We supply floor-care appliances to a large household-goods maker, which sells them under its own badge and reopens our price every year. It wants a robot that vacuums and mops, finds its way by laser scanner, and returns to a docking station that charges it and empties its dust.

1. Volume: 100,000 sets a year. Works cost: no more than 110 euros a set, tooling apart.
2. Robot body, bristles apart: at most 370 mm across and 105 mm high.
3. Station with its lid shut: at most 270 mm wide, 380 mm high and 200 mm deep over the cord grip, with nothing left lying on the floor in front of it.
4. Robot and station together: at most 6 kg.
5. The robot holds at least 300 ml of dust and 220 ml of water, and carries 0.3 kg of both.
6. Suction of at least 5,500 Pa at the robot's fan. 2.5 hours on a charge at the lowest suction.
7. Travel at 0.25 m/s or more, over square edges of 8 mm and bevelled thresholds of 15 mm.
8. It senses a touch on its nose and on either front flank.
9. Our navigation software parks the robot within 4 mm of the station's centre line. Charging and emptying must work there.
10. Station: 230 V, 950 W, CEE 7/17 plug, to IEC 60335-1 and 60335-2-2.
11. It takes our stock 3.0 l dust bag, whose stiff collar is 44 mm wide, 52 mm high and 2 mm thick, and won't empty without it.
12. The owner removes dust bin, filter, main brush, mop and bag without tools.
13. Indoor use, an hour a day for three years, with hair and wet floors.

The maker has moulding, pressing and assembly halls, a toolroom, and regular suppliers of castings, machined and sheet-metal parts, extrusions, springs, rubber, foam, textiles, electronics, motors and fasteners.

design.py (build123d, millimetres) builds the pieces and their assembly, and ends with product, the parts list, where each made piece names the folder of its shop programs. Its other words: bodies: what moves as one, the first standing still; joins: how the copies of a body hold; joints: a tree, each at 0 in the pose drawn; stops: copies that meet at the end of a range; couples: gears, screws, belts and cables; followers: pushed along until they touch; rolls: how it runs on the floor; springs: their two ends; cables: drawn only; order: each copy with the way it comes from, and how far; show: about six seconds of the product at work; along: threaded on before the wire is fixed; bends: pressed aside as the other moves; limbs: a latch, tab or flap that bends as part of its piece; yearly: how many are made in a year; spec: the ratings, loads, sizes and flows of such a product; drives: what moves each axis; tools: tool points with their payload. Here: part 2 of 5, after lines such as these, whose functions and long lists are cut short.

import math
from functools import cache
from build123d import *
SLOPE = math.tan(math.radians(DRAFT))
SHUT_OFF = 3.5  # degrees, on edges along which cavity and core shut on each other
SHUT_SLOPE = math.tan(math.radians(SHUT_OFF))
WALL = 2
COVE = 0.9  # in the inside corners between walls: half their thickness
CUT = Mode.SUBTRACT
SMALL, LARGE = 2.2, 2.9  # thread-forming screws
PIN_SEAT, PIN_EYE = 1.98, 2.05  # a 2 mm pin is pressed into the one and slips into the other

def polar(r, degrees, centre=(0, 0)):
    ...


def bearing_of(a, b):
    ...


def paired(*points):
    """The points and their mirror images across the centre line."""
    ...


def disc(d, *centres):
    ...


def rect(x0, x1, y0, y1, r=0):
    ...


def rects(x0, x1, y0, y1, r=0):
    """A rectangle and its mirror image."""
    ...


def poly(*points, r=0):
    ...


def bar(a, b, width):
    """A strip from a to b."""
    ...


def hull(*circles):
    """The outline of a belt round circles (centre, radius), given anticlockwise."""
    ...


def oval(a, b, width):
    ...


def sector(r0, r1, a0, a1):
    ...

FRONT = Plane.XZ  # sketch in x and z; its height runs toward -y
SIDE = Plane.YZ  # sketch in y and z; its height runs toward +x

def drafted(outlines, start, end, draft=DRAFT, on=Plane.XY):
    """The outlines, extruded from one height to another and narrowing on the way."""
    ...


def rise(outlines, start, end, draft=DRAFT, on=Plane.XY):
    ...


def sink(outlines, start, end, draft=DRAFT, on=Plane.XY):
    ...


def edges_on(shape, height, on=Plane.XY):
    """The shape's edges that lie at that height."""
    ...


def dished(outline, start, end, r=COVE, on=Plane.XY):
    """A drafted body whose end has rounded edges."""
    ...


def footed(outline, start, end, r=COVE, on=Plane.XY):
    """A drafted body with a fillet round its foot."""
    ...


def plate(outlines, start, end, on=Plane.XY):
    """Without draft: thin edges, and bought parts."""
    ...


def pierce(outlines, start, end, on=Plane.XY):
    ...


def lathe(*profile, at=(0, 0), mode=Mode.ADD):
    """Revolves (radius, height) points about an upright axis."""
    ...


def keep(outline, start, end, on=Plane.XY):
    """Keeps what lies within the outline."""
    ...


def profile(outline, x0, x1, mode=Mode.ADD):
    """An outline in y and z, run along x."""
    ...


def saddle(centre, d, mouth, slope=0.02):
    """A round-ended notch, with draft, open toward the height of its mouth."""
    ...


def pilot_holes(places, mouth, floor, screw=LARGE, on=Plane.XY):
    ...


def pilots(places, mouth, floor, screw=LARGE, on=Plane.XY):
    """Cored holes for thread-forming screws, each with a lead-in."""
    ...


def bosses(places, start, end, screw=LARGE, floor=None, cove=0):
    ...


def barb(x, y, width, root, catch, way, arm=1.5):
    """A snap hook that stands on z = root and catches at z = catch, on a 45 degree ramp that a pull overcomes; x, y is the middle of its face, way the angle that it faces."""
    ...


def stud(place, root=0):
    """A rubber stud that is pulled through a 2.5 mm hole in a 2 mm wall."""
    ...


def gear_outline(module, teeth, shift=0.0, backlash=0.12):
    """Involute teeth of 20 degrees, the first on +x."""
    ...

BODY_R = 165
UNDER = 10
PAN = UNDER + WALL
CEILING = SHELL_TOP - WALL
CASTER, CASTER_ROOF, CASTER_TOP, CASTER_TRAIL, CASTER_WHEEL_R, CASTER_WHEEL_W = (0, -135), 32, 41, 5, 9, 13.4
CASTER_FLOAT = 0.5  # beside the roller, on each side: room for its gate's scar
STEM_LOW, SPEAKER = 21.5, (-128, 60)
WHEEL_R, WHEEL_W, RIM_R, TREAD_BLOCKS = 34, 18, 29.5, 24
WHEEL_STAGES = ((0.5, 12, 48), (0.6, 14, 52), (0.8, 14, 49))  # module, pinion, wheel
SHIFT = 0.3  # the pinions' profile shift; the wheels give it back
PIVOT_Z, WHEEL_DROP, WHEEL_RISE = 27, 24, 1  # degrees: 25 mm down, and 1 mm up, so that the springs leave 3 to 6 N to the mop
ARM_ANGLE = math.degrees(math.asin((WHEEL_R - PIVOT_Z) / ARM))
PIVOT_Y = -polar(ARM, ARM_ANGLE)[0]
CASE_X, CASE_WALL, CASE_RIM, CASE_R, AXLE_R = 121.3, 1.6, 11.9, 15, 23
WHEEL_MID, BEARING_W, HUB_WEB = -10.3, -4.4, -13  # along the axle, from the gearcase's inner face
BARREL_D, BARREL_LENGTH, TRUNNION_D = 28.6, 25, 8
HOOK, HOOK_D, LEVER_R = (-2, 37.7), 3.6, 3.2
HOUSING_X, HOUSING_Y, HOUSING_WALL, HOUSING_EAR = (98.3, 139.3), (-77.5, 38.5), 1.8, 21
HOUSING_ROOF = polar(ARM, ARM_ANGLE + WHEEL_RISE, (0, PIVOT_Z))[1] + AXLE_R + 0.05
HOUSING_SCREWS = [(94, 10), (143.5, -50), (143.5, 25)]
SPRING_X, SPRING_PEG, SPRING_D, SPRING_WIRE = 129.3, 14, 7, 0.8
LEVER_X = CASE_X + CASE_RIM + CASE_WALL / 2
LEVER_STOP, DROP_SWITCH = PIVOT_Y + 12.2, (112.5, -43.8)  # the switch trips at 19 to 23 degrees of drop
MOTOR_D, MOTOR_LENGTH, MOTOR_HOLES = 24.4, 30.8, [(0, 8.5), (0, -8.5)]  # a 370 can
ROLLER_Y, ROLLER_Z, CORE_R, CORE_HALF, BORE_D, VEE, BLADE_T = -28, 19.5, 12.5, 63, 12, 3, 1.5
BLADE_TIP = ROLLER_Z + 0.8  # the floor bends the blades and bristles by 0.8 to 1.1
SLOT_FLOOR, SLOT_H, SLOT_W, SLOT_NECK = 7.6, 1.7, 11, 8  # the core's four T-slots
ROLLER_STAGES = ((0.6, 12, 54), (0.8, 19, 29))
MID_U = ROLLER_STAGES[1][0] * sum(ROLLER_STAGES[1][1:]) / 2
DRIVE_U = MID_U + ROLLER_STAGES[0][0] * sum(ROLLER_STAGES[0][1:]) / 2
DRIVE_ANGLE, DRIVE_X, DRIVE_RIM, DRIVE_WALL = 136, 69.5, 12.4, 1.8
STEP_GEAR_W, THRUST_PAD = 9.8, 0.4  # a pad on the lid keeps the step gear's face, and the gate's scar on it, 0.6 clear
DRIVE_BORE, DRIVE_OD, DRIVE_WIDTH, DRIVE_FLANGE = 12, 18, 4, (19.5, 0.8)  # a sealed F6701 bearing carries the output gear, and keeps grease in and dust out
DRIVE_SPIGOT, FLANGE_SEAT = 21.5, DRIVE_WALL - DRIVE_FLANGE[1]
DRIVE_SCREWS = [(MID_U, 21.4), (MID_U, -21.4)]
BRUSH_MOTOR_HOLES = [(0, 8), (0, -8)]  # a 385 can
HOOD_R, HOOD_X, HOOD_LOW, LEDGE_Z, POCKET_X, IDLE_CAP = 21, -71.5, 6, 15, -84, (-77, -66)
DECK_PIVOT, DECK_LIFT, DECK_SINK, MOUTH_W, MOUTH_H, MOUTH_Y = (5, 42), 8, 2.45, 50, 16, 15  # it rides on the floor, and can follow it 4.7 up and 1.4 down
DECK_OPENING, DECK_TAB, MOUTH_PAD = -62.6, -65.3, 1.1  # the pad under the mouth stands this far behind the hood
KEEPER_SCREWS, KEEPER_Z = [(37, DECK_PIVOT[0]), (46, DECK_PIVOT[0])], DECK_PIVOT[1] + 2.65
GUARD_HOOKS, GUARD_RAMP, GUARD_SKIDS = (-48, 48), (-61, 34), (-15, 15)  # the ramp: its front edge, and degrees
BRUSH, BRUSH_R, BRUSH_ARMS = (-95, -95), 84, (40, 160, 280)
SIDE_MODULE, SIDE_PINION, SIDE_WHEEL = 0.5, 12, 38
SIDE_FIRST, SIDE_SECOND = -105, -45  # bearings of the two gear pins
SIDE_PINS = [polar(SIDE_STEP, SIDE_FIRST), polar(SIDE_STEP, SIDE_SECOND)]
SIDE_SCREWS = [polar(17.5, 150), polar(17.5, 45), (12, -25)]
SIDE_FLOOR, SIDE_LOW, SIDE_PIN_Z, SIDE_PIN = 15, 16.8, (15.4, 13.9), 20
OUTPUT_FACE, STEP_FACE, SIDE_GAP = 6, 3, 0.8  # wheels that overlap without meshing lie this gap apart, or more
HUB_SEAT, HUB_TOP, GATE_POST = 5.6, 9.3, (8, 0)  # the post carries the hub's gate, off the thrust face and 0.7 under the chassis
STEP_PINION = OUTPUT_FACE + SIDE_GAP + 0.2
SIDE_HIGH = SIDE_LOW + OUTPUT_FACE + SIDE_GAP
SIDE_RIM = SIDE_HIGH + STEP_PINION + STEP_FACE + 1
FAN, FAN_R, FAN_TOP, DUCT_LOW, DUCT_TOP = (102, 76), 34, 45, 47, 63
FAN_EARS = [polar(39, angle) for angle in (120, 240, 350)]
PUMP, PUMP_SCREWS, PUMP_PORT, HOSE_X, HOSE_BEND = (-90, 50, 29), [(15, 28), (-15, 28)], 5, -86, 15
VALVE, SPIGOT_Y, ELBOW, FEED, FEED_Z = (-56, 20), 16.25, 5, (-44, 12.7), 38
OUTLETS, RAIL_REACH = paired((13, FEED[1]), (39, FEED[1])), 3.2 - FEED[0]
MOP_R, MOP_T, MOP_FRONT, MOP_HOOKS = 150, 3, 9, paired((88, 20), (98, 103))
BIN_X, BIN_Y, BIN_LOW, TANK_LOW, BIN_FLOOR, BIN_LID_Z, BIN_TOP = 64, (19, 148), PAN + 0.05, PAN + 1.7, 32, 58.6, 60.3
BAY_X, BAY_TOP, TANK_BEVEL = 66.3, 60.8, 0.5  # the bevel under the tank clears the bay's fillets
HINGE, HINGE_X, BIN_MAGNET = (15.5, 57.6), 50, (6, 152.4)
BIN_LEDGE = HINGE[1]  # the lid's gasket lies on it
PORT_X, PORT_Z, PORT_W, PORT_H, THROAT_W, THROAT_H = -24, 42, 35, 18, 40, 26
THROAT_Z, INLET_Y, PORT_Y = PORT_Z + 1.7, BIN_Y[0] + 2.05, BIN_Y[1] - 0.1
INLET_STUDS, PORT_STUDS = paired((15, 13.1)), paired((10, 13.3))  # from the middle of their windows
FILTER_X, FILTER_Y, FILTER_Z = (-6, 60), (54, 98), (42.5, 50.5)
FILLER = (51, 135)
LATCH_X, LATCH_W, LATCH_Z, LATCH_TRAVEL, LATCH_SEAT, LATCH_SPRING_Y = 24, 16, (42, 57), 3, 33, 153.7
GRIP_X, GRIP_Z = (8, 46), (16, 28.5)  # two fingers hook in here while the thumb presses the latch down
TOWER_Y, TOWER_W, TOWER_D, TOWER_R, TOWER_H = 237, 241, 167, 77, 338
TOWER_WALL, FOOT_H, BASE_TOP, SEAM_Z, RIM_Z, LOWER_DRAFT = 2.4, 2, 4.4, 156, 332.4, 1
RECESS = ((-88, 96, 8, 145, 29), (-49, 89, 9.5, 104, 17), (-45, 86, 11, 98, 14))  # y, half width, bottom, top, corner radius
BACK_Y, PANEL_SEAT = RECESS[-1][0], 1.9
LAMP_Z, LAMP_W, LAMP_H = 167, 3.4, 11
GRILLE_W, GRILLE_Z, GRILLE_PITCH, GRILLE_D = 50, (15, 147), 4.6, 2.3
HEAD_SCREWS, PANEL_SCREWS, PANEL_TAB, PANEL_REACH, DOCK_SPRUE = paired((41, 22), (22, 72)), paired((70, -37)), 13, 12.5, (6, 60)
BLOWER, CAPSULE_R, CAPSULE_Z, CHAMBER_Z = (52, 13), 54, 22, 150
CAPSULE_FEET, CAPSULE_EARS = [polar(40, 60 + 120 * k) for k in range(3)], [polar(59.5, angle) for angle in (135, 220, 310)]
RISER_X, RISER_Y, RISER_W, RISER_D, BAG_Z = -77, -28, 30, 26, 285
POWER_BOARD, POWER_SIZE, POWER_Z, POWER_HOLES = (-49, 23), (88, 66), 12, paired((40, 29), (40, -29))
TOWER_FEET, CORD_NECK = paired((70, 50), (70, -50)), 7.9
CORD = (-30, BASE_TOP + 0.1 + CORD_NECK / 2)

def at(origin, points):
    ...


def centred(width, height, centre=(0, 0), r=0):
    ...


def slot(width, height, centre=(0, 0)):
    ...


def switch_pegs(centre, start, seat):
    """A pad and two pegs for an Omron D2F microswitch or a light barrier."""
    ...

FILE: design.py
def recess(outer, inner, start, end):
    """Cores a gear between hub and rim."""
    way = math.copysign(0.05, end - start)
    lathe((inner / 2, start - way), (outer / 2, start - way), (outer / 2 - 0.1, end), (inner / 2 + 0.1, end), mode=CUT)


def pinion(module, teeth, bore, width):
    with BuildPart() as part:
        plate(gear_outline(module, teeth, SHIFT), 0, width)
        pierce(disc(bore), 0, width)
    return part.part


def make_motor_pinion():
    return pinion(*WHEEL_STAGES[0][:2], 1.95, 3.8)


def make_first_gear():
    with BuildPart() as part:
        plate(gear_outline(WHEEL_STAGES[0][0], WHEEL_STAGES[0][2], -SHIFT), 0, 3.4)
        plate(gear_outline(*WHEEL_STAGES[1][:2], SHIFT), 3.4, 9.7)
        recess(19.5, 6, 0, 1.5)
        sink(disc(2.32), 0, 9.7)
    return part.part


def make_second_gear():
    with BuildPart() as part:
        plate(gear_outline(*WHEEL_STAGES[2][:2], SHIFT), 0, 5.7)
        plate(gear_outline(WHEEL_STAGES[1][0], WHEEL_STAGES[1][2], -SHIFT), 5.7, 9.7)
        recess(26, 6, 9.7, 7.6)
        sink(disc(2.32), 0, 9.7)
    return part.part


def flats(d, across):
    return disc(d) & centred(2 * d, across)


def make_axle_gear():
    with BuildPart() as part:
        plate(gear_outline(WHEEL_STAGES[2][0], WHEEL_STAGES[2][2], -SHIFT), 2, 7)
        recess(33, 9, 7, 4.2)
        plate(disc(10.4), 2, BEARING_W + 5)
        rise(disc(8.04), BEARING_W + 5, -7)
        rise(flats(7.8, 6.2), -7, HUB_WEB + 0.1)
        plate(disc(6.5), 7, 8.6)
        rise(disc(4.05), 8.6, CASE_RIM + 1)
        pilots([(0, 0)], HUB_WEB + 0.1, 7)
    return part.part


def make_wheel_hub():
    near, far = WHEEL_MID + WHEEL_W / 2, WHEEL_MID - WHEEL_W / 2
    with BuildPart() as part:
        lathe((1.6, HUB_WEB - WALL), (RIM_R - 2.1, HUB_WEB - WALL), (RIM_R - 2, far), (RIM_R - 0.1, far), (RIM_R, WHEEL_MID), (RIM_R - 0.1, near), (RIM_R - 2, near), (RIM_R - 2.15, HUB_WEB),
              (6, HUB_WEB), (5.9, -6.5), (5.2, -6.5), (5.15, BEARING_W), (1.6, BEARING_W))
        fillet([edge for z in (HUB_WEB, HUB_WEB - WALL) for edge in edges_on(part.part, z) if edge.radius > 5], COVE)
        spoke = footed(rect(5.5, RIM_R - 1.5, -0.65, 0.65), HUB_WEB, HUB_WEB + 5, 0.5)
        add([Rot(0, 0, 60 * k) * spoke for k in range(6)])
        sink(disc(8.1), BEARING_W, -7.1)
        sink(flats(7.9, 6.3), -7.1, HUB_WEB)
    return part.part


def make_tyre():
    near, far = WHEEL_MID + WHEEL_W / 2, WHEEL_MID - WHEEL_W / 2
    grooves = lambda first: [Rot(0, 0, first + 360 * k / TREAD_BLOCKS) * poly((WHEEL_R - 1.8, -1.1), (WHEEL_R + 1, -1.8), (WHEEL_R + 1, 1.8), (WHEEL_R - 1.8, 1.1)) for k in range(TREAD_BLOCKS)]
    with BuildPart() as part:
        lathe((RIM_R - 0.1, far), (WHEEL_R - 1, far), (WHEEL_R - 0.1, far + 1), (WHEEL_R, WHEEL_MID), (WHEEL_R - 0.1, near - 1), (WHEEL_R - 1, near), (RIM_R - 0.1, near), (RIM_R, WHEEL_MID))
        sink(grooves(0), far, WHEEL_MID - 0.6)
        sink(grooves(180 / TREAD_BLOCKS), near, WHEEL_MID + 0.6)
    return part.part


def on_arm(point, drop=0):
    """y and z of a point of the arm."""
    return polar(math.hypot(*point), bearing_of((0, 0), point) + ARM_ANGLE - drop, (PIVOT_Y, PIVOT_Z))


def housing_outline(less=0):
    return rect(HOUSING_X[0] + less, HOUSING_X[1] - less, HOUSING_Y[0] + less, HOUSING_Y[1] - less, 6 - less)


def pivot_saddles(side, more=0):
    """The upper halves of the arm's pivots."""
    inner, outer = HOUSING_X
    return [*drafted(saddle((PIVOT_Y, PIVOT_Z), TRUNNION_D + 0.2, 5, SHUT_SLOPE), side * (outer - 3), side * (outer + 2 + more), 0, SIDE),
            *drafted(saddle((PIVOT_Y, PIVOT_Z), BARREL_D - 0.2, 5, SHUT_SLOPE), side * (inner + 3), side * (inner - 2 - more), 0, SIDE)]


@cache
def make_left_wheel_housing():
    roof, wheel_x = HOUSING_ROOF + HOUSING_WALL, CASE_X + WHEEL_MID
    with BuildPart() as part:
        add(dished(housing_outline(), HOUSING_EAR, roof, HOUSING_WALL + COVE))
        rise(housing_outline(), HOUSING_EAR, PAN)
        add(dished(rect(wheel_x - 12, wheel_x + 12, -30, 30, 3), roof - 3, CEILING - 0.1, HOUSING_WALL))
        add(footed(rect(wheel_x - 12, wheel_x + 12, -30, 30, 3), roof, roof + 2) & drafted(housing_outline(4), roof, CEILING, 0)[0])  # the fillet runs out short of the roof's edge
        plate([oval((x, y), (x + math.copysign(2, CASE_X - x), y), 7) for x, y in HOUSING_SCREWS], HOUSING_EAR, HOUSING_EAR + WALL)
        add([dished(housing_outline(HOUSING_WALL - 0.1), PAN, HOUSING_ROOF), dished(rect(wheel_x - 10.3, wheel_x + 10.3, -28.3, 28.3, 1.3), HOUSING_ROOF - 1, CEILING - 1.3)], mode=CUT)
        pierce(disc(3.2, *HOUSING_SCREWS), HOUSING_EAR, HOUSING_EAR + WALL)
        add(pivot_saddles(1), mode=CUT)
        # the lever's slot, whose rear end stops the dropping wheel
        hook_y = on_arm(HOOK)[0]
        pierce([rect(LEVER_X - 1.3, LEVER_X + 1.3, hook_y - 4.8, LEVER_STOP), rect(LEVER_X - 15.5, LEVER_X, hook_y - 2.3, hook_y + 2.3)], HOUSING_ROOF, roof)
        rise(disc(4.4, (SPRING_X, SPRING_PEG)), roof, CEILING - 0.4)
        switch_pegs(DROP_SWITCH, roof, roof)
    return part.part


def make_right_wheel_housing():
    with BuildPart() as part:
        add(mirror(make_left_wheel_housing(), Plane.YZ, mode=Mode.PRIVATE))
    return part.part


def coil(outer, wire, length):
    with BuildPart() as part:
        plate(disc(outer) - disc(outer - 2 * wire), 0, length)
    return part.part


SPRING_FROM, SPRING_Z = on_arm(HOOK)[0] + HOOK_D / 2, on_arm(HOOK)[1]
SPRING_LENGTH = SPRING_PEG - 2.2 - SPRING_FROM


def make_wheel_spring():
    return coil(SPRING_D, SPRING_WIRE, SPRING_LENGTH)


# ================================================================ caster
def caster_pin_hole(side):
    return drafted(disc(3.18, (CASTER_TRAIL, CASTER_WHEEL_R)), side * 19, side * 6, on=SIDE)


def make_caster_fork():
    width = CASTER_WHEEL_W + 2 * CASTER_FLOAT
    with BuildPart() as part:
        lathe((0, 4.5), (10.8, 4.5), (18.5, 10.8), (18.9, 30), (17.2, 30), (16.8, 11.6), (10.2, 6.2), (0, 6.2))  # its cone leads the wheel up a sill
        with BuildPart() as hood:
            rise(centred(width + 3.4, 23.6, (0, CASTER_TRAIL), 3), 5, 21)
            lathe((0, 5), (10.6, 5), (17.9, 11), (18.2, 21), (0, 21), mode=Mode.INTERSECT)
        add(hood.part)
        add(footed(disc(9), 21, CASTER_ROOF - 0.1))
        add(dished(centred(width + 0.1, 20, (0, CASTER_TRAIL), 1.3), 4, 19.2), mode=CUT)
        sink(disc(5.1), CASTER_ROOF - 0.1, STEM_LOW + 5)
        pierce(disc(4.91), STEM_LOW + 5, STEM_LOW)
        add([*caster_pin_hole(1), *caster_pin_hole(-1)], mode=CUT)
    return part.part


def make_caster_wheel():
    half, r = CASTER_WHEEL_W / 2, CASTER_WHEEL_R
    with BuildPart() as part:
        lathe((1.66, -half), (r - 1.2, -half), (r - 0.3, -half + 2), (r, 0), (r - 0.3, half - 2), (r - 1.2, half), (1.66, half), (1.58, 0))
        recess(2 * r - 4.6, 6.6, half, 1)
        recess(2 * r - 4.6, 6.6, -half, -1)
    return part.part


STEM_GROOVE, STEM_LENGTH = CASTER_TOP + 0.15 - STEM_LOW, 22


def make_caster_stem():
    with BuildPart() as part:
        lathe((0, 0), (2.5, 0), (2.5, STEM_GROOVE), (2, STEM_GROOVE), (2, STEM_GROOVE + 0.75), (2.5, STEM_GROOVE + 0.75), (2.5, STEM_LENGTH), (0, STEM_LENGTH))
    return part.part


# ================================================================ brush deck
def on_drive(point):
    """y and z of a point of the roller's gearbox."""
    return polar(math.hypot(*point), bearing_of((0, 0), point) + DRIVE_ANGLE, (ROLLER_Y, ROLLER_Z))


def tunnel(r, low, x0, x1, cove=0):
    """The roller's hood: a half round on drafted walls, with drafted ends."""
    with BuildPart() as part:
        profile(saddle((ROLLER_Y, ROLLER_Z), 2 * r, -20), x0 - 1, x1 + 1)
        add(drafted(rect(x0, x1, -80, 20), low, 60), mode=Mode.INTERSECT)
        if cove:
            fillet([edge for edge in part.edges() if edge.bounding_box().size.X < 1 and edge.center().Z > low + 1], cove)
    return part.part


def mouth_pin():
    return drafted(centred(MOUTH_W + 0.4, MOUTH_H + 0.4, (0, DECK_PIVOT[1]), 3), -MOUTH_Y - 1, 9, on=FRONT)


def drive_pins():
    """Cores from the gearbox's side: its spigot and its two screws."""
    return [*drafted(disc(DRIVE_SPIGOT + 0.2, (ROLLER_Y, ROLLER_Z)), DRIVE_X, DRIVE_X - 3.5, on=SIDE), *pilot_holes([on_drive(p) for p in DRIVE_SCREWS], DRIVE_X, DRIVE_X - 6.5, SMALL, SIDE)]


def make_brush_deck():
    outer, z, side = HOOD_R + WALL, DECK_PIVOT[1], MOUTH_W / 2 + 2.4
    front, rear = ROLLER_Y - outer - 0.1, ROLLER_Y + outer + 0.1
    with BuildPart() as part:
        add(tunnel(outer, LEDGE_Z, HOOD_X - WALL, DRIVE_X + 2))
        # the throat's root
        rise(rect(-side, side, ROLLER_Y - 10, rear - 4, 2), 25, z + 10.3)
        fillet([edge for edge in part.edges().filter_by_position(Axis.X, -side, side) if abs(math.dist((edge.center().Y, edge.center().Z), (ROLLER_Y, ROLLER_Z)) - outer) < 0.01 and edge.center().Z > 25], COVE)
        rise([rect(HOOD_X - WALL, DRIVE_X + 2, front, rear), rect(POCKET_X - WALL, HOOD_X, ROLLER_Y - 10.2, ROLLER_Y + 10.2)], LEDGE_Z, HOOD_LOW)
        rise(rect(POCKET_X - WALL, HOOD_X, ROLLER_Y - 10.2, ROLLER_Y + 10.2), LEDGE_Z, ROLLER_Z + 9.6)
        # ledges for the guard's hooks, and the tab that the deck hangs by when the robot is lifted
        plate([*(centred(12, rear - front + 2.4, (x, ROLLER_Y)) for x in GUARD_HOOKS), rect(-5, 5, DECK_TAB, front + 1)], LEDGE_Z, LEDGE_Z + WALL)
        # throat, mouth and trunnions
        rise(rect(-side, side, ROLLER_Y - 10, rear - 0.2, 2), 25, z + 10.3)
        profile(poly((rear - 1.5, HOOD_LOW), (rear + MOUTH_PAD - SLOPE * (z - 10 - HOOD_LOW), HOOD_LOW), (rear + MOUTH_PAD, z - 10), (rear - 1.5, z - 10)), -side - 1.5, side + 1.5)
        plate(rect(-side, side, rear - 1.5, rear + 2 * MOUTH_PAD), z - 10, z)
        for end in (z + 10.3, z - 10.3):
            rise(rect(-side, side, rear - 1.5, MOUTH_Y), z, end)
        roots = ((0, rear + MOUTH_PAD, z - 10.3), (HOOD_X - WALL, ROLLER_Y, ROLLER_Z + 9.6))  # under the mouth, and over the idle cap's pocket
        fillet([part.edges().sort_by_distance(root)[0] for root in roots], COVE)
        profile(disc(5, DECK_PIVOT), -31.5, 31.5)
        # lugs for the gearbox
        for y, height in map(on_drive, DRIVE_SCREWS):
            rise(rect(DRIVE_X - 7.5, DRIVE_X + 2, y - 2.6, y + 2.6 if height > 30 else front + 1), LEDGE_Z if height < 30 else 38, height + 2.6)
        pierce(rect(DRIVE_X, DRIVE_X + 5, -80, 20), 0, 60)
        add(tunnel(HOOD_R, HOOD_LOW - 1, HOOD_X, DRIVE_X - 1.8, COVE), mode=CUT)
        add(dished(rect(-MOUTH_W / 2 - 0.4, MOUTH_W / 2 + 0.4, ROLLER_Y - 8, rear - 2.1, 1.4), ROLLER_Z, z + 8.3), mode=CUT)
        add(dished(rect(POCKET_X, HOOD_X + 3, ROLLER_Y - 8.2, ROLLER_Y + 8.2, 1.4), HOOD_LOW - 1, ROLLER_Z + 7.6), mode=CUT)
        add([*mouth_pin(), *drive_pins()], mode=CUT)
    return part.part


GUARD_HALF = HOOD_R + WALL + 1.4
GUARD_BARBS = [(x, ROLLER_Y + way * GUARD_HALF, 9, HOOD_LOW, LEDGE_Z + WALL + 0.05, -90 * way) for x in GUARD_HOOKS for way in (1, -1)]
GUARD_LOW, GUARD_WINDOW, RAMP_FOOT = HOOD_LOW - WALL, 17, ROLLER_Y - GUARD_HALF + 0.5
LIP_STUDS = [(15 * k, ROLLER_Y + GUARD_WINDOW + 2.3) for k in range(-4, 5)]


def ramp_height(y):
    return GUARD_LOW + (RAMP_FOOT - y) * math.tan(math.radians(GUARD_RAMP[1]))


def make_brush_guard():
    """A sill meets its ramp and lifts the deck; on a hard floor the deck rides on its two skids."""
    front, sill, nose = ROLLER_Y - GUARD_WINDOW, GUARD_RAMP[0], ramp_height(GUARD_RAMP[0])
    with BuildPart() as part:
        plate([rect(HOOD_X - WALL, DRIVE_X - 0.5, RAMP_FOOT, ROLLER_Y + GUARD_HALF + 1.6), rect(POCKET_X - WALL, HOOD_X, ROLLER_Y - 10, ROLLER_Y + 10, 2)], GUARD_LOW, HOOD_LOW)
        profile(poly((RAMP_FOOT, GUARD_LOW), (RAMP_FOOT, HOOD_LOW), (RAMP_FOOT - 1, HOOD_LOW + 1), (sill + 0.8, nose + 1.8), (sill, nose + 1.8), (sill, nose)), HOOD_X - WALL, DRIVE_X - 0.5)
        pierce(rect(-CORE_HALF - 2.5, CORE_HALF + 2.5, front, ROLLER_Y + GUARD_WINDOW, 1), GUARD_LOW, HOOD_LOW)
        pierce(disc(2.5, *LIP_STUDS), GUARD_LOW, HOOD_LOW)
        for x in GUARD_SKIDS:
            with BuildPart() as skid:
                rise(rect(x - 1.3, x + 1.3, RAMP_FOOT, front + 4), GUARD_LOW, 0, 3)
                profile(poly((RAMP_FOOT, GUARD_LOW), (front - 0.97, 0), (front + 1, 0), (front + 2.6, 1.6), (front, GUARD_LOW)), x - 2, x + 2, Mode.INTERSECT)
            add(skid.part)
        # ribs under and behind the roller's idle cap
        rise([rect(IDLE_CAP[0] + 1, IDLE_CAP[1] - 1, ROLLER_Y + way * 4, ROLLER_Y + way * 5.6) for way in (1, -1)], HOOD_LOW, ROLLER_Z - 7.6)
        rise(rect(IDLE_CAP[0] - 2.1, IDLE_CAP[0] - 0.05, ROLLER_Y - 6, ROLLER_Y + 6), HOOD_LOW, ROLLER_Z)
        # ribs at both ends locate it in the deck
        rise([rect(POCKET_X + 0.15, POCKET_X + 1.6, ROLLER_Y - 6, ROLLER_Y + 6), *(rect(DRIVE_X - 3.4, DRIVE_X - 1.95, ROLLER_Y + way * 11, ROLLER_Y + way * 19) for way in (1, -1))], HOOD_LOW, HOOD_LOW + 3.5)
        for hook in GUARD_BARBS:
            barb(*hook)
    return part.part


def make_guard_lip():
    """Buttoned under the guard by nine barbed studs; its blade wipes the floor behind the roller."""
    edge = ROLLER_Y + GUARD_WINDOW
    with BuildPart() as part:
        plate(rect(-CORE_HALF, CORE_HALF, edge, edge + 5), GUARD_LOW, GUARD_LOW - 1.2)
        rise(rect(-CORE_HALF, CORE_HALF, edge, edge + 1.1), GUARD_LOW - 1.2, 0.2, 3)
        for place in LIP_STUDS:
            stud(place, GUARD_LOW)
    return part.part


def gasket(width, height, web, thickness):
    with BuildPart() as part:
        plate(centred(width + 2 * web, height + 2 * web, r=web + 1), 0, thickness)
        pierce(centred(width, height, r=1.5), 0, thickness)
    return part.part


def make_mouth_gasket():
    return gasket(MOUTH_W - 3, MOUTH_H - 4, 6, 6)


KEEPER = (28, 50.5, 8.4, 1)  # from x, to x, width, thickness


def make_deck_keeper():
    with BuildPart() as part:
        plate(rect(KEEPER[0], KEEPER[1], -KEEPER[2] / 2, KEEPER[2] / 2, 1), 0, KEEPER[3])
        pierce(disc(3.2, *((x, 0) for x, _ in KEEPER_SCREWS)), 0, KEEPER[3])
    return part.part


def drive_outline(less=0):
    middle = ((MID_U, 0), 19 - less)
    return hull(((0, 0), 14.7 - less), middle, ((DRIVE_U, 0), 15.5 - less), middle)


def make_roller_gearcase():
    with BuildPart() as part:
        rise([drive_outline(), disc(6, *DRIVE_SCREWS), *(bar((u, v), (u, 0), 3.4) for u, v in DRIVE_SCREWS)], DRIVE_RIM, 0)
        add(dished(drive_outline(CASE_WALL), DRIVE_RIM, DRIVE_WALL, CASE_WALL / 2), mode=CUT)
        sink(disc(2.7, *DRIVE_SCREWS), DRIVE_RIM, 0)
        # the spigot, with the seat of the F6701 bearing
        plate(disc(DRIVE_SPIGOT), 0, -2)
        pierce(disc(DRIVE_FLANGE[0] + 0.3), FLANGE_SEAT, DRIVE_WALL)
        sink(disc(DRIVE_OD - 0.02), FLANGE_SEAT, -2)
        sink(disc(DRIVE_OD + 0.6), FLANGE_SEAT, FLANGE_SEAT - 0.4, 45)
        pierce([disc(10.2, (DRIVE_U, 0)), disc(2.7, *at((DRIVE_U, 0), BRUSH_MOTOR_HOLES)), disc(PIN_SEAT, (MID_U, 0))], 0, DRIVE_WALL)
    return part.part


def make_roller_gear_lid():
    with BuildPart() as part:
        plate([drive_outline(), *(oval((u, v), (u, 0), 6) for u, v in DRIVE_SCREWS)], 0, 1.6)
        plate(disc(4.6, (MID_U, 0)), 1.6, 2.9)
        plate(disc(3.8, (MID_U, 0)), 0, -THRUST_PAD)
        pierce(disc(PIN_EYE, (MID_U, 0)), -THRUST_PAD, 1.7)
        pierce([disc(2.5, *DRIVE_SCREWS), disc(4.2), disc(4, (DRIVE_U, 0))], 0, 1.6)
    return part.part


def make_roller_pinion():
    return pinion(*ROLLER_STAGES[0][:2], 2.25, 4.4)


def make_roller_step_gear():
    with BuildPart() as part:
        plate(gear_outline(*ROLLER_STAGES[1][:2]), 0, 5.7)
        plate(gear_outline(ROLLER_STAGES[0][0], ROLLER_STAGES[0][2], -SHIFT), 5.7, STEP_GEAR_W)
        recess(27, 7.4, STEP_GEAR_W, 7.8)
        recess(10, 5.4, 0, 5.5)
        sink(disc(2.32), 0, STEP_GEAR_W)
    return part.part


def make_roller_gear():
    r = DRIVE_BORE / 2
    with BuildPart() as part:
        plate(gear_outline(ROLLER_STAGES[1][0], ROLLER_STAGES[1][2]), 2, 7)
        # the hub is pressed into the bearing, and its collar lies on the inner ring only
        lathe((0, -2), (r - 0.3, -2), (r + 0.01, -1.7), (r + 0.05, DRIVE_WALL), (r + 0.7, DRIVE_WALL), (r + 0.7, 2), (0, 2))
        rise(disc(4.6), 7, DRIVE_RIM - 0.2)
        plate(disc(4), DRIVE_RIM - 0.2, DRIVE_RIM + 1.6)
        recess(17.6, 11.6, 7, 4)
        sink(centred(6.25, 6.25), -2, 4.8)
    return part.part


def core_section():
    """An extruded tube with four T-slots."""
    with BuildSketch() as sketch:
        Circle(CORE_R)
        Circle(BORE_D / 2, mode=CUT)
        with PolarLocations(0, 4):
            add([rect(-SLOT_W / 2, SLOT_W / 2, SLOT_FLOOR, SLOT_FLOOR + SLOT_H, 0.3), rect(-SLOT_NECK / 2, SLOT_NECK / 2, SLOT_FLOOR + 1, CORE_R + 1)], mode=CUT)
    return sketch.sketch


def make_roller_core():
    with BuildPart() as part:
        profile(core_section(), -CORE_HALF, CORE_HALF)
    return part.part


def roller_end():
    """Its flange shuts the T-slots."""
    plate(disc(2 * CORE_R), 0, WALL)
    rise(disc(BORE_D - 0.05), 0, -6)
    sink(disc(BORE_D - 3.4), -6, 0)


def make_roller_drive_end():
    with BuildPart() as part:
        roller_end()
        rise(centred(6.1, 6.1, r=0.6), WALL, 9.4)
        rise(centred(5.9, 5.9, r=0.6), 9.4, 10, 30)
        sink(disc(3), 0, 8)
    return part.part


def make_roller_idle_end():
    with BuildPart() as part:
        roller_end()
        plate(disc(5.4), WALL, 4)
        rise(disc(4.06), 4, 8.6)
        sink(disc(1.6), 0, 6)
    return part.part


def make_idle_cap():
    with BuildPart() as part:
        rise(centred(15.9, 15.1, r=2), 0, IDLE_CAP[1] - IDLE_CAP[0])
        sink(disc(9.03), 0, 5)
        sink(disc(7.4), 5, 9)
        sink(disc(2.8, *paired((5.2, 4.8), (5.2, -4.8))), 0, 9)
    return part.part


STRIP_HALF, STRIP_FOOT = CORE_HALF - 0.3, SLOT_FLOOR + SLOT_H - 0.2


def vee(x):
    """How far a row of the roller lies aside: the ends of its V run ahead, and lead the dirt to the middle."""
    return VEE * (1 - 2 * abs(x) / STRIP_HALF)


def strip_foot():
    plate(centred(2 * STRIP_HALF, SLOT_W - 0.6), SLOT_FLOOR, STRIP_FOOT)


def make_roller_blade():
    """Its foot slides into a T-slot from the end."""
    row = [(x, vee(x)) for x in (-STRIP_HALF, 0, STRIP_HALF)]
    with BuildPart() as part:
        strip_foot()
        rise(poly(*((x, y - BLADE_T / 2) for x, y in row), *((x, y + BLADE_T / 2) for x, y in row[::-1])), STRIP_FOOT, BLADE_TIP)
    return part.part


def make_bristle_strip():
    """Tufts anchored in a foot like the blade's."""
    with BuildPart() as part:
        strip_foot()
        for x in (5 * k - 57.5 for k in range(24)):
            plate(poly((x - 1.2, STRIP_FOOT), (x + 1.2, STRIP_FOOT), (x + 2.1, BLADE_TIP), (x - 2.1, BLADE_TIP)), -vee(x) - BLADE_T / 2, -vee(x) + BLADE_T / 2, FRONT)
    return part.part


# ================================================================ side brush
SIDE_MOTOR_HOLES = [polar(MOTOR_HOLES[0][1], SIDE_FIRST + way * 90) for way in (1, -1)]


def side_outline(less=0):
    return hull(((0, 0), 13.6 - less), (SIDE_PINS[0], 12 - less), (SIDE_PINS[1], 12 - less))


def side_ears():
    return [oval(place, polar(9, bearing_of((0, -6), place), (0, -6)), 7) for place in SIDE_SCREWS]


def make_side_gearcase():
    with BuildPart() as part:
        add(dished(side_outline(), SIDE_RIM - WALL, SIDE_FLOOR, 1.5 * CASE_WALL))
        plate([side_outline(), *side_ears()], SIDE_RIM - WALL, SIDE_RIM)
        add(footed(disc(11), SIDE_FLOOR, HUB_TOP + 0.2))
        add(dished(side_outline(CASE_WALL), SIDE_RIM, SIDE_LOW - 0.15, CASE_WALL / 2), mode=CUT)
        add(footed(disc(4.4, SIDE_PINS[0]), SIDE_LOW - 0.15, SIDE_HIGH - 0.1, 0.5))
        sink(disc(7.3), SIDE_LOW, HUB_TOP)
        for pin, z, top in zip(SIDE_PINS, SIDE_PIN_Z, (SIDE_HIGH, SIDE_LOW)):
            rise(disc(4.6, pin), SIDE_FLOOR, z - 1.2)
            pierce(disc(PIN_SEAT, pin), top, z)
        pierce(disc(3.2, *SIDE_SCREWS), SIDE_RIM - WALL, SIDE_RIM)
    return part.part


def make_side_gear_lid():
    with BuildPart() as part:
        plate([side_outline(), *side_ears()], 0, CASE_WALL)
        for pin, z, seat in zip(SIDE_PINS, SIDE_PIN_Z, (SIDE_HIGH, SIDE_LOW)):
            end = seat + STEP_PINION + STEP_FACE + 0.15 - SIDE_RIM
            rise(disc(4.4, pin), 0, end)
            pierce(disc(PIN_EYE, pin), end, z + SIDE_PIN + 0.05 - SIDE_RIM)
        pierce([disc(6.6), disc(3.2, *SIDE_MOTOR_HOLES, *SIDE_SCREWS)], 0, CASE_WALL)
    return part.part


def make_side_step_gear():
    with BuildPart() as part:
        plate(gear_outline(SIDE_MODULE, SIDE_PINION, SHIFT), 0, STEP_PINION)
        plate(gear_outline(SIDE_MODULE, SIDE_WHEEL, -SHIFT), STEP_PINION, STEP_PINION + STEP_FACE)
        sink(disc(2.3), STEP_PINION + STEP_FACE, 0)
    return part.part


def make_side_output_gear():
    """A jam at the motor's stall torque bends its teeth with 30 MPa."""
    with BuildPart() as part:
        plate(gear_outline(SIDE_MODULE, SIDE_WHEEL, -SHIFT), SIDE_LOW, SIDE_LOW + OUTPUT_FACE)
        recess(14, 4, SIDE_LOW + OUTPUT_FACE, SIDE_LOW + 2.6)
        rise(disc(7.1), SIDE_LOW, HUB_TOP)
        rise(centred(4.9, 4.9), HUB_TOP, HUB_SEAT)
        pilots([(0, 0)], HUB_SEAT, SIDE_LOW + 1, SMALL)
    return part.part


TUFT_ROOT, ARM_END, TUFT_TOUCH = 33, 41, 62


def tuft_plan():
    """The fused knot at its root keys it into the arm."""
    half = [(TUFT_ROOT, 1.9), (TUFT_ROOT + 2, 1.9), (TUFT_ROOT + 2, 1.4), (ARM_END, 1.4), (TUFT_TOUCH, 2.4), (BRUSH_R, 6)]
    return poly(*((x, -y) for x, y in half), *half[::-1])


def make_bristle_tuft():
    """Aimed 2 mm under the floor, which bends it flat."""
    with BuildPart() as part:
        plate(poly((TUFT_ROOT, 2.2), (ARM_END, 1.8), (TUFT_TOUCH, 0), (BRUSH_R, 0), (BRUSH_R, 1.2), (TUFT_TOUCH, 1.3), (ARM_END, 3), (TUFT_ROOT, 3.4)), -7, 7, FRONT)
        keep(tuft_plan(), -1, 5)
    return part.part


def arm_plan():
    return poly((8, -2.2), (TUFT_ROOT - 2, -2.9), (ARM_END, -2.9), (ARM_END, 2.9), (TUFT_ROOT - 2, 2.9), (8, 2.2))


@cache
def make_side_brush():
    """The hub: a skirt of 34 degrees that rides up a sill, with the screw sunk in it. A square carries its torque; the screw only keeps it on."""
    with BuildPart() as part:
        lathe((1.25, HUB_SEAT - 1.6), (2.6, HUB_SEAT - 1.6), (2.7, 2), (4, 2), (13.5, 8.4), (13.4, 9.2), (11.8, 9.2), (4.8, 4.5), (4.7, HUB_TOP), (1.25, HUB_TOP))
        rise(disc(2.4, GATE_POST), HUB_SEAT, HUB_TOP)
        sink(centred(5, 5), HUB_TOP, HUB_SEAT)
        pierce([Rot(0, 0, angle) * rect(8.6, 11.2, -1.4, 1.4) for angle in BRUSH_ARMS], 0, UNDER)
    return part.part


def make_brush_arm():
    """Soft, and moulded over the hub and the root of its tuft; it grips the skirt through a slot."""
    with BuildPart() as part:
        plate(poly((8.4, 4), (12, 4), (TUFT_ROOT - 2, 1.3), (ARM_END, 0.8), (ARM_END, 4), (TUFT_ROOT - 2, 4.3), (13.7, 6.3), (12.9, 8.8), (8.4, 9)), -4, 4, FRONT)
        keep(arm_plan(), 0, UNDER)
        pierce([rect(8, 14, way * 1.8, way * 4) for way in (1, -1)], 6.8, UNDER)  # its head is 0.4 wider than the slot on each side
        add(Rot(0, 0, -BRUSH_ARMS[0]) * make_side_brush(), mode=CUT)
        add(make_bristle_tuft(), mode=CUT)
    return part.part

# ================================================================ fan duct and water
def fan_duct_outline(less=0):
    """About the fan's axis."""
    half = (FILTER_Y[1] - FILTER_Y[0]) / 2 + 2
    return rect(BIN_X + 3.6 - FAN[0] + less, 23 - less, -half + less, half - less, 3.5 - less)


OUTLET_W, OUTLET_H = FILTER_Y[1] - FILTER_Y[0] - 6, 7
OUTLET_Z = BIN_LID_Z - OUTLET_H / 2 - 0.2


def fan_duct_pin():
    return drafted(centred(OUTLET_W, OUTLET_H + 1, (0, OUTLET_Z), 1.5), BIN_X + 2 - FAN[0], BIN_X + 7 - FAN[0], on=SIDE)


def make_fan_duct():
    with BuildPart() as part:
        rise(fan_duct_outline(), DUCT_LOW, DUCT_TOP - WALL)
        plate([oval(ear, polar(20, bearing_of((0, 0), ear)), 7.4) for ear in FAN_EARS], DUCT_LOW, DUCT_LOW + WALL)
        add(dished(fan_duct_outline(WALL), DUCT_TOP - WALL, DUCT_LOW + WALL), mode=CUT)
        pierce([disc(30), disc(2.5, *FAN_EARS)], DUCT_LOW, DUCT_LOW + WALL)
        add(fan_duct_pin(), mode=CUT)
    return part.part


def make_fan_duct_lid():
    with BuildPart() as part:
        plate(fan_duct_outline(0.15), 0, WALL)
        plate(fan_duct_outline(WALL + 0.15) - fan_duct_outline(WALL + 1.35), 0, -1.2)
    return part.part


def make_fan_gasket():
    with BuildPart() as part:
        plate(disc(45), 0, 3)
        pierce(disc(32), 0, 3)
    return part.part


def make_filter_gasket():
    return gasket(OUTLET_W - 2, OUTLET_H - 1, 5, 5)


def make_water_rail():
    """Welded over the four outlets in the chassis."""
    with BuildPart() as part:
        rise(slot(2 * RAIL_REACH, 6), 0, 4)
        lathe((0, 4), (1.6, 4), (1.6, 7.8), (1.8, 7.8), (1.55, 10), (0, 10), at=(FEED[0], 0))
        sink(slot(2 * RAIL_REACH - 3, 3), 0, 2.5)
        sink(disc(1.4, (FEED[0], 0)), 2.5, 10)
    return part.part


def spigot_bores():
    return drafted(disc(1.65), 8.4, -ELBOW - 0.7), drafted(disc(1.5, (0, -ELBOW)), 10, 0, on=SIDE)


def make_tank_spigot():
    """An elbow: the nozzle along +z enters the tank's valve, the barb along +x takes the hose."""
    with BuildPart() as hose_barb:
        lathe((0, 0), (1.6, 0), (1.6, 7.8), (1.8, 7.8), (1.5, 10), (0, 10))
    with BuildPart() as part:
        lathe((0, -ELBOW - 2), (1.9, -ELBOW - 2), (1.9, -1.6), (4.5, -1.5), (4.5, -0.05), (2, 0), (1.9, 7.5), (1.75, 8.4), (0, 8.4))
        add(SIDE.location * Pos(0, -ELBOW) * hose_barb.part)
        add([bore for bores in spigot_bores() for bore in bores], mode=CUT)
    return part.part


def hose(*points):
    with BuildPart() as part:
        with BuildLine() as way:
            FilletPolyline(*points, radius=HOSE_BEND)
        with BuildSketch(Plane(points[0], z_dir=Vector(points[1]) - Vector(points[0]))):
            Circle(2.4)
            Circle(1.5, mode=CUT)
        sweep(path=way.line)
    return part.part


def make_suction_hose():
    (x, z), y, port = VALVE, SPIGOT_Y - ELBOW, PUMP[2] - PUMP_PORT
    return hose((x - 3, y, z), (HOSE_X, y, z), (HOSE_X, PUMP[1] - 12, port), (HOSE_X, PUMP[1] - 0.5, port))


def make_feed_hose():
    (x, y), port = FEED, PUMP[2] + PUMP_PORT
    return hose((x, y, PAN + 5), (x, y, FEED_Z), (HOSE_X, y, FEED_Z), (HOSE_X, PUMP[1] - 12, port), (HOSE_X, PUMP[1] - 0.5, port))


def mop_outline(less=0):
    return [disc(2 * (MOP_R - less)) & rect(-200, 200, 44 + less, 200), rect(-94 + less, 94 - less, MOP_FRONT + less, 60, 3 - less)]


MOP_BARBS = [(x, y, 8, MOP_T + 1.8, PAN + 0.05, 0 if x > 0 else 180) for x, y in MOP_HOOKS]
MOP_RAMP = 91


def make_mop_plate():
    top = MOP_BARBS[0][3]
    with BuildPart() as part:
        plate(mop_outline(), MOP_T, top)
        profile(poly((MOP_FRONT, MOP_T), (MOP_FRONT, top + 0.5), (MOP_FRONT - 5.9, UNDER - 0.1), (MOP_FRONT - 7.5, UNDER - 0.1), (MOP_FRONT - 7.5, UNDER - 1)), -MOP_RAMP, MOP_RAMP)  # rides up a sill
        rise([sector(MOP_R - 3.4, MOP_R - 2, 19, 161), *(rect(-wide, wide, y, y + 1.3) for wide, y in ((132, 47), (118, 85), (78, 120))), *rects(26, 27.3, 18, 140)], top, UNDER)
        rise(disc(6.6, *OUTLETS), top, UNDER)
        sink(disc(4.2, *OUTLETS), UNDER, MOP_T)
        for hook in MOP_BARBS:
            barb(*hook, arm=1.1)
    return part.part


def make_mop_cloth():
    with BuildPart() as part:
        plate(mop_outline(), 0, MOP_T)
    return part.part


# ================================================================ bin and tank
def bin_outline(less=0):
    return rect(-BIN_X + less, BIN_X - less, BIN_Y[0] + less, BIN_Y[1] - less, 6 - less)


def filler_outline(more=0):
    return rect(FILLER[0] - 9 - more, BIN_X - 2.3 + more / 2, FILLER[1] - 9 - more, BIN_Y[1] - 2.3 + more / 2, 3.7 + more / 2)


def bin_front_pins():
    outlines = [centred(MOUTH_W, MOUTH_H, (0, PORT_Z), 3), disc(2.5, *at((0, PORT_Z), INLET_STUDS)), disc(7, VALVE)]
    return [*drafted(outlines, -BIN_Y[0] + 0.5, -BIN_Y[0] - 3.2, on=FRONT), *drafted(disc(9.4, VALVE), -BIN_Y[0] + 0.5, -BIN_Y[0] - 1, on=FRONT)]


def bin_rear_pins():
    return drafted([centred(PORT_W, PORT_H, (PORT_X, PORT_Z), 3), disc(2.5, *at((PORT_X, PORT_Z), PORT_STUDS))], -BIN_Y[1] - 0.5, -BIN_Y[1] + 3.2, on=FRONT)


def bin_pin_hole(side):
    return drafted(disc(PIN_SEAT, HINGE), side * (HINGE_X + 4), side * (HINGE_X - 1), 0, SIDE)


def lid_pin_eye(side):
    return drafted(disc(2.2, HINGE), side * (HINGE_X + 1), side * (HINGE_X - 4), on=SIDE)


def filter_notch(more=0):
    return drafted(rect(BIN_X - 4, BIN_X + 2 + more, FILTER_Y[0] + 0.4, FILTER_Y[1] - 0.4), BIN_LEDGE, OUTLET_Z - OUTLET_H / 2 - 1.7, SHUT_OFF)


def magnet_tab():
    return oval(BIN_MAGNET, (BIN_MAGNET[0], BIN_Y[1]), 8.6) & rect(-BIN_X, BIN_X, BIN_Y[1] - 1, BODY_R)


def tank_rooms():
    """Under the valve's hood, and round it."""
    left, front, x, y, r = 2.1 - BIN_X, BIN_Y[0] + 2.1, VALVE[0] + 5, 27, 1.2
    with BuildSketch() as tank:
        add(bin_outline(2.1))
        add(rect(-2 * BIN_X, x + 2.3, 0, y + 2.3, 2.3), mode=CUT)
        fillet([tank.vertices().sort_by_distance(corner)[0] for corner in ((left, y + 2.3), (x + 2.3, front))], r)
    return hull(((left + 3.9, front + 3.9), 3.9), ((x, front + r), r), ((x, y), r), ((left + r, y), r)), tank.sketch


def make_bin():
    with BuildPart() as part:
        rise(bin_outline(), BIN_LEDGE, TANK_LOW)
        rise(magnet_tab(), BIN_LEDGE, BIN_LEDGE - 3.4)
        sink(bin_outline(1.9), BIN_LEDGE, BIN_FLOOR)
        rise(filler_outline(1.8), BIN_FLOOR, BIN_LEDGE)
        fillet(edges_on(part.part, BIN_FLOOR), COVE)
        # two tongues locate the fascia by its latch guides
        rise([centred(1.3, 2, (LATCH_X + way * (LATCH_W / 2 + 2.45), BIN_Y[1])) for way in (1, -1)], BIN_LEDGE, BIN_LEDGE - 10)
        # the tank; a hood round the valve draws the water from its floor
        add([dished(room, TANK_LOW, BIN_FLOOR - 1.6) for room in tank_rooms()], mode=CUT)
        sink(bin_outline(2.1), TANK_LOW, TANK_LOW + 1.6)
        add(dished(filler_outline(), BIN_FLOOR - 3, BIN_LEDGE - 1.8), mode=CUT)
        pierce([disc(13, FILLER), disc(6.1, BIN_MAGNET)], BIN_LEDGE - 2, BIN_LEDGE)
        for side in (1, -1):
            profile([disc(5.4, HINGE), rect(HINGE[0], BIN_Y[0] + 1, HINGE[1] - 2.7, BIN_LEDGE)], side * HINGE_X, side * (HINGE_X + 3))
        add([*filter_notch(), *bin_pin_hole(1), *bin_pin_hole(-1), *bin_front_pins(), *bin_rear_pins()], mode=CUT)
    return part.part


def make_tank_floor():
    with BuildPart() as part:
        plate(bin_outline(0.45), BIN_LOW, TANK_LOW)
        chamfer(edges_on(part.part, BIN_LOW), TANK_BEVEL)
        plate(bin_outline(2.2) - bin_outline(3.5), TANK_LOW, TANK_LOW + 1.2)
    return part.part


def lid_outlet_pin():
    return drafted(centred(OUTLET_W, OUTLET_H, (FAN[1], OUTLET_Z), 1.5), BIN_X + 1, FILTER_X[1] - 1.5, on=SIDE)


def bin_lid_outline(less=0):
    """Leaves the corner with the fill plug free."""
    return bin_outline(less) - rect(FILLER[0] - 9.5 - less, 80, FILLER[1] - 9.5 - less, 170, 4 + less)


def make_bin_lid():
    with BuildPart() as part:
        plate([bin_lid_outline(), magnet_tab()], BIN_LID_Z, BIN_TOP)
        # the magnet's seat and the shoulders of the outlet limit the gasket's squeeze
        plate([disc(8.4, BIN_MAGNET), rect(FILTER_X[1], BIN_X, FILTER_Y[0] - 1.7, FILTER_Y[1] + 1.7)], BIN_LID_Z, BIN_LEDGE + 0.1)
        pierce(disc(6.1, BIN_MAGNET), BIN_LEDGE, BIN_TOP)
        add(footed(rect(FILTER_X[0] - 1.7, FILTER_X[1] + 1.7, FILTER_Y[0] - 1.7, FILTER_Y[1] + 1.7, 3), BIN_LID_Z, FILTER_Z[0], 0.7))
        rise(rect(FILTER_X[1], BIN_X, FILTER_Y[0] + 1.2, FILTER_Y[1] - 1.2), BIN_LID_Z, OUTLET_Z - OUTLET_H / 2 - 1.5)
        add(dished(rect(*FILTER_X, *FILTER_Y, 1.5), FILTER_Z[0], BIN_LID_Z), mode=CUT)
        add([footed(rect(FILTER_X[0] - 0.5, FILTER_X[1] - 8, y, y + 1.2), BIN_LID_Z, FILTER_Z[1], 0.5) for y in (FILTER_Y[0] + 10, FILTER_Y[1] - 11.2)])
        add(lid_outlet_pin(), mode=CUT)
        for side in (1, -1):
            profile([disc(5.4, HINGE), rect(HINGE[0] - 4, BIN_Y[0] + 1, BIN_LID_Z, BIN_TOP)], side * (HINGE_X - 3.2), side * (HINGE_X - 0.2))
            add(lid_pin_eye(side), mode=CUT)
    return part.part


def make_bin_gasket():
    with BuildPart() as part:
        plate(bin_lid_outline(0.1) - bin_lid_outline(3.2), 0, 1.5)
        pierce(rect(FILTER_X[1], 80, FILTER_Y[0] - 1.7, FILTER_Y[1] + 1.7), 0, 1.5)
    return part.part


def make_inlet_flap():
    """A silicone sheet that hangs on two barbed studs inside its window; the suction opens it."""
    with BuildPart() as part:
        plate(rect(-MOUTH_W / 2 - 1.4, MOUTH_W / 2 + 1.4, -MOUTH_H / 2 - 1.4, INLET_STUDS[0][1] + 2, 2), -0.8, 0)
        for place in INLET_STUDS:
            stud(place)
    return part.part


PORT_LAP, PORT_PAD = 2, 3


def make_port_flap():
    """A thick door on a thin hinge. The robot's 6.5 kPa press it on its seat and bow it by 1 mm; the tower's suction swings it out."""
    with BuildPart() as part:
        plate(centred(PORT_W + 2 * PORT_LAP, PORT_H + 2 * PORT_LAP, r=2), 0, -PORT_PAD)
        plate(rect(-15, 15, 0, PORT_STUDS[0][1] + 1.6, 1.5), 0, -0.8)
        for place in PORT_STUDS:
            stud(place)
    return part.part


def make_fill_plug():
    """Its pinhole lets air into the tank as the pump draws."""
    with BuildPart() as part:
        lathe((0.5, 0), (5, 0), (5.2, -4.5), (6.2, -4.5), (6.85, -2.5), (6.7, 0), (8.8, 0), (8.8, 1.5), (0.5, 1.5))
    return part.part


def throat(more=0, r=3):
    return centred(THROAT_W + 2 * more, THROAT_H + 1.2 + 2 * more, (PORT_X, THROAT_Z), r + more)


def make_bin_fascia():
    """The piece of the rear wall that comes out with the bin."""
    back = -BIN_Y[1] + 0.8
    with BuildPart() as part:
        rise(throat(1.7), -BODY_R, back, on=FRONT)
        rise([rect(LATCH_X + way * (LATCH_W / 2 + 0.15), LATCH_X + way * (LATCH_W / 2 + 1.9), LATCH_SEAT - 1, LATCH_Z[1] + 1) for way in (1, -1)], -BODY_R, back, on=FRONT)
        rise(rect(-56, 56, TANK_LOW + 0.1, GRIP_Z[0] - 0.7), -BODY_R, back, on=FRONT)
        # the finger pocket; its roof is the spring's seat, and the wall hangs down from it as a lip to pull on
        rise([rect(GRIP_X[0] - 2.4, GRIP_X[1] + 2.4, LATCH_SEAT - 1.8, LATCH_SEAT), *(rect(x + way * 0.7, x + way * 2.4, GRIP_Z[0] - 1, LATCH_SEAT - 1) for x, way in zip(GRIP_X, (-1, 1)))], -BODY_R, back, on=FRONT)
        rise([rect(LATCH_X + way * 4.3, LATCH_X + way * 5.8, LATCH_SEAT - 1, LATCH_Z[0] - LATCH_TRAVEL - 0.5) for way in (1, -1)], -BODY_R, back, on=FRONT)
        roots = [*((x, z) for x in (GRIP_X[0] - 0.7, GRIP_X[1] + 0.7) for z in (GRIP_Z[0] - 0.7, LATCH_SEAT - 1.8)), *((x, GRIP_Z[0] - 0.7) for x in (GRIP_X[0] - 2.4, GRIP_X[1] + 2.4)),
                 *((LATCH_X + way * (LATCH_W / 2 + 1.9), LATCH_SEAT) for way in (1, -1))]
        fillet([edge for edge in part.edges() if edge.length > 15 and any(math.dist((edge.center().X, edge.center().Z), root) < 0.3 for root in roots)], 0.8)
        add([*drafted(bin_outline(), BIN_LEDGE, TANK_LOW), *drafted(bin_outline(), BIN_LEDGE, BIN_TOP, 0)], mode=CUT)
        plate(sector(BODY_R - 2.2, BODY_R - 0.2, 60, 120), BIN_LOW, BIN_TOP)
        keep(disc(2 * BODY_R - 0.4) & rect(-BAY_X + 0.4, BAY_X - 0.4, 0, 200), BIN_LOW, BIN_TOP)
        inside = [face for face in part.faces().filter_by(GeomType.CYLINDER) if abs(face.radius - (BODY_R - 2.2)) < 0.01]
        fillet([edge for face in inside for edge in face.edges() if abs(edge.center().X) < 60 and BIN_LOW + 1 < edge.center().Z < BIN_TOP - 1], 0.6)
        sink(throat(), back, -BODY_R - 1, on=FRONT)
        sink(rect(LATCH_X - 6.3, LATCH_X + 6.3, LATCH_Z[0] + 0.7, LATCH_Z[1] - 2, 2), -BODY_R - 1, -BODY_R + 9, on=FRONT)
        sink(rect(*GRIP_X, *GRIP_Z, 3), -BODY_R - 1, -BODY_R + 12, on=FRONT)
    return part.part


LATCH_Y = (BIN_Y[1] + 0.2, 159.3)


def make_bin_latch():
    low, high = LATCH_Z
    with BuildPart() as part:
        rise(rect(-LATCH_W / 2, LATCH_W / 2, low, high, 1), -LATCH_Y[1], -LATCH_Y[0], on=FRONT)
        # the button: a ledge for the thumb, under two ribs
        foot = low + LATCH_TRAVEL + 0.7
        rise(rect(-6, 6, foot, high - 2.05, 1.8), -LATCH_Y[1], -LATCH_Y[1] - 2, on=FRONT)
        rise(rect(-5, 5, foot + 0.4, foot + 2.6, 0.8), -LATCH_Y[1] - 2, -LATCH_Y[1] - 5.1, on=FRONT)
        rise([rect(-4.5, 4.5, z, z + 1) for z in (foot + 4.4, foot + 6.8)], -LATCH_Y[1] - 2, -LATCH_Y[1] - 2.7, 10, FRONT)
        rise(rect(-5, 5, high - 1, BAY_TOP + 2.3), -LATCH_Y[1], -LATCH_Y[1] + 4, on=FRONT)
        profile(poly((LATCH_Y[1] - 4.2, BAY_TOP - 0.7), (LATCH_Y[1] - 0.6, BAY_TOP + 2.4), (LATCH_Y[1] - 4.2, BAY_TOP + 2.4)), -6, 6, CUT)
        sink(rect(-LATCH_W / 2 + 1.8, LATCH_W / 2 - 1.8, low + 1.8, high - 1.8, 0.6), -LATCH_Y[0], -LATCH_Y[1] + 1.8, on=FRONT)
        sink(rect(-4.2, 4.2, foot + 1.8, high - 3.9, 0.6), -LATCH_Y[1] + 1.8, -LATCH_Y[1] - 0.3, on=FRONT)
    return part.part


LATCH_SPRING = (8, 0.5, LATCH_Z[0] - LATCH_SEAT + 0.1)  # outside, wire, fitted length


def make_latch_spring():
    return coil(*LATCH_SPRING)


# ================================================================ tower
def tower_lean(z):
    """The tower narrows downward by its draft."""
    return SLOPE * (TOWER_H - max(z, SEAM_Z)) + math.tan(math.radians(LOWER_DRAFT)) * max(SEAM_Z - z, 0)


def tower_outline(z, less=0):
    less += tower_lean(z)
    return centred(TOWER_W - 2 * less, TOWER_D - 2 * less, r=TOWER_R - less)


def tower_front(z, less=0):
    return -TOWER_D / 2 + tower_lean(z) + less


def lower_body(top=SEAM_Z):
    return drafted(tower_outline(top), top, BASE_TOP, LOWER_DRAFT)


def recess_body(more=0):
    """The recess in the tower's front: steep sides, and a roof that slopes down to the back wall."""
    with BuildPart() as part:
        loft([FRONT.offset(-y - more * k / 2) * rect(-half - more, half + more, low - more * 0.8, high + more * (1.45 - k / 4), r + more) for k, (y, half, low, high, r) in enumerate(RECESS)], ruled=True)
    return part.part


def make_tower_base():
    with BuildPart() as part:
        rise(tower_outline(BASE_TOP), BASE_TOP, FOOT_H, 25)
        rise(tower_outline(BASE_TOP, TOWER_WALL + 0.1), BASE_TOP, BASE_TOP + 5)
        add(dished(tower_outline(BASE_TOP, TOWER_WALL + 1.9), BASE_TOP + 5, BASE_TOP), mode=CUT)
        sink([rect(-92, 92, -90, BACK_Y + 3), centred(16.4, 12, (CORD[0], 76))], BASE_TOP + 5, BASE_TOP)
        add([footed(rib, BASE_TOP, BASE_TOP + 4, 0.6) for rib in (rect(-108, 108, -12.7, -11.3), rect(-9.7, -8.3, -40, 76))])
        # a baffle under the capsule's rim turns the motor's exhaust away from the power board, toward the grille; the blower's leads pass its notch
        add(Pos(*BLOWER) * footed(sector(CAPSULE_R - 3.4, CAPSULE_R - 1.5, 95, 265), BASE_TOP, CAPSULE_Z))
        sink(Pos(*BLOWER) * sector(CAPSULE_R - 5, CAPSULE_R, 141, 153), CAPSULE_Z, 13)
        # a ring under the blower's seat, ribbed to the capsule's bosses
        add([footed(disc(40, BLOWER), BASE_TOP, CAPSULE_Z), *(footed(bar(BLOWER, foot, 1.8), BASE_TOP, CAPSULE_Z, 0.6) for foot in at(BLOWER, CAPSULE_FEET))])
        add(dished(disc(36.8, BLOWER), CAPSULE_Z, BASE_TOP), mode=CUT)
        bosses(at(BLOWER, CAPSULE_FEET), BASE_TOP, CAPSULE_Z, cove=COVE)
        bosses(at(POWER_BOARD, POWER_HOLES), BASE_TOP, POWER_Z, floor=BASE_TOP - 1, cove=COVE)
        bosses(PANEL_SCREWS, BASE_TOP, PANEL_TAB, cove=COVE)
        add([footed(rect(x, x + 1.8, RISER_Y - 10, RISER_Y + 10), BASE_TOP, THROAT_Z - RISER_W / 2 - 0.65) for x in (PORT_X - 24, PORT_X + 10)])
    return part.part


def grille_pins():
    """A round-ended field of holes in the left side."""
    half, rows = GRILLE_W / 2, int((GRILLE_Z[1] - GRILLE_Z[0]) / (0.866 * GRILLE_PITCH))
    holes = [((k + row % 2 / 2) * GRILLE_PITCH, GRILLE_Z[0] + (row + 0.5) * 0.866 * GRILLE_PITCH) for row in range(rows) for k in range(-7, 7)]
    inside = [(y, z) for y, z in holes if math.hypot(y, max(GRILLE_Z[0] + half - z, z - GRILLE_Z[1] + half, 0)) < half - 1]
    pin = drafted(poly(*(polar(0.56 * GRILLE_D, 30 + 60 * k) for k in range(6))), TOWER_W / 2, TOWER_W / 2 - 11, on=SIDE)[0]  # a honeycomb
    return [Pos(0, y, z) * pin for y, z in inside]


def cord_notch(more=0):
    """Square, so that the cord's grip can't turn; its sides lead the grip in, and the base shuts it."""
    x, half, top = CORD[0], CORD_NECK / 2 + 0.05, CORD[1] + CORD_NECK / 2 + 0.05
    foot = half + top * SHUT_SLOPE
    return drafted(poly((x - foot, 0), (x + foot, 0), (x + half, top), (x - half, top)), -70, -90 - more, 0, FRONT)


def make_lower_shell(seat=PANEL_SEAT, grille=True):
    with BuildPart() as part:
        add(lower_body())
        rise(tower_outline(SEAM_Z, 1.25), SEAM_Z, SEAM_Z + 3)
        sink(tower_outline(SEAM_Z, TOWER_WALL - 0.05), SEAM_Z + 3, BASE_TOP, LOWER_DRAFT)
        add([recess_body(seat), *cord_notch()], mode=CUT)
        if grille:
            add(grille_pins(), mode=CUT)
    return part.part


def lamp_pin():
    return drafted(oval((0, LAMP_Z - (LAMP_H - LAMP_W) / 2), (0, LAMP_Z + (LAMP_H - LAMP_W) / 2), LAMP_W + 0.1), -tower_front(LAMP_Z) + 1, -tower_front(LAMP_Z) - 3.5, on=FRONT)


HINGE_NOTCH = 328
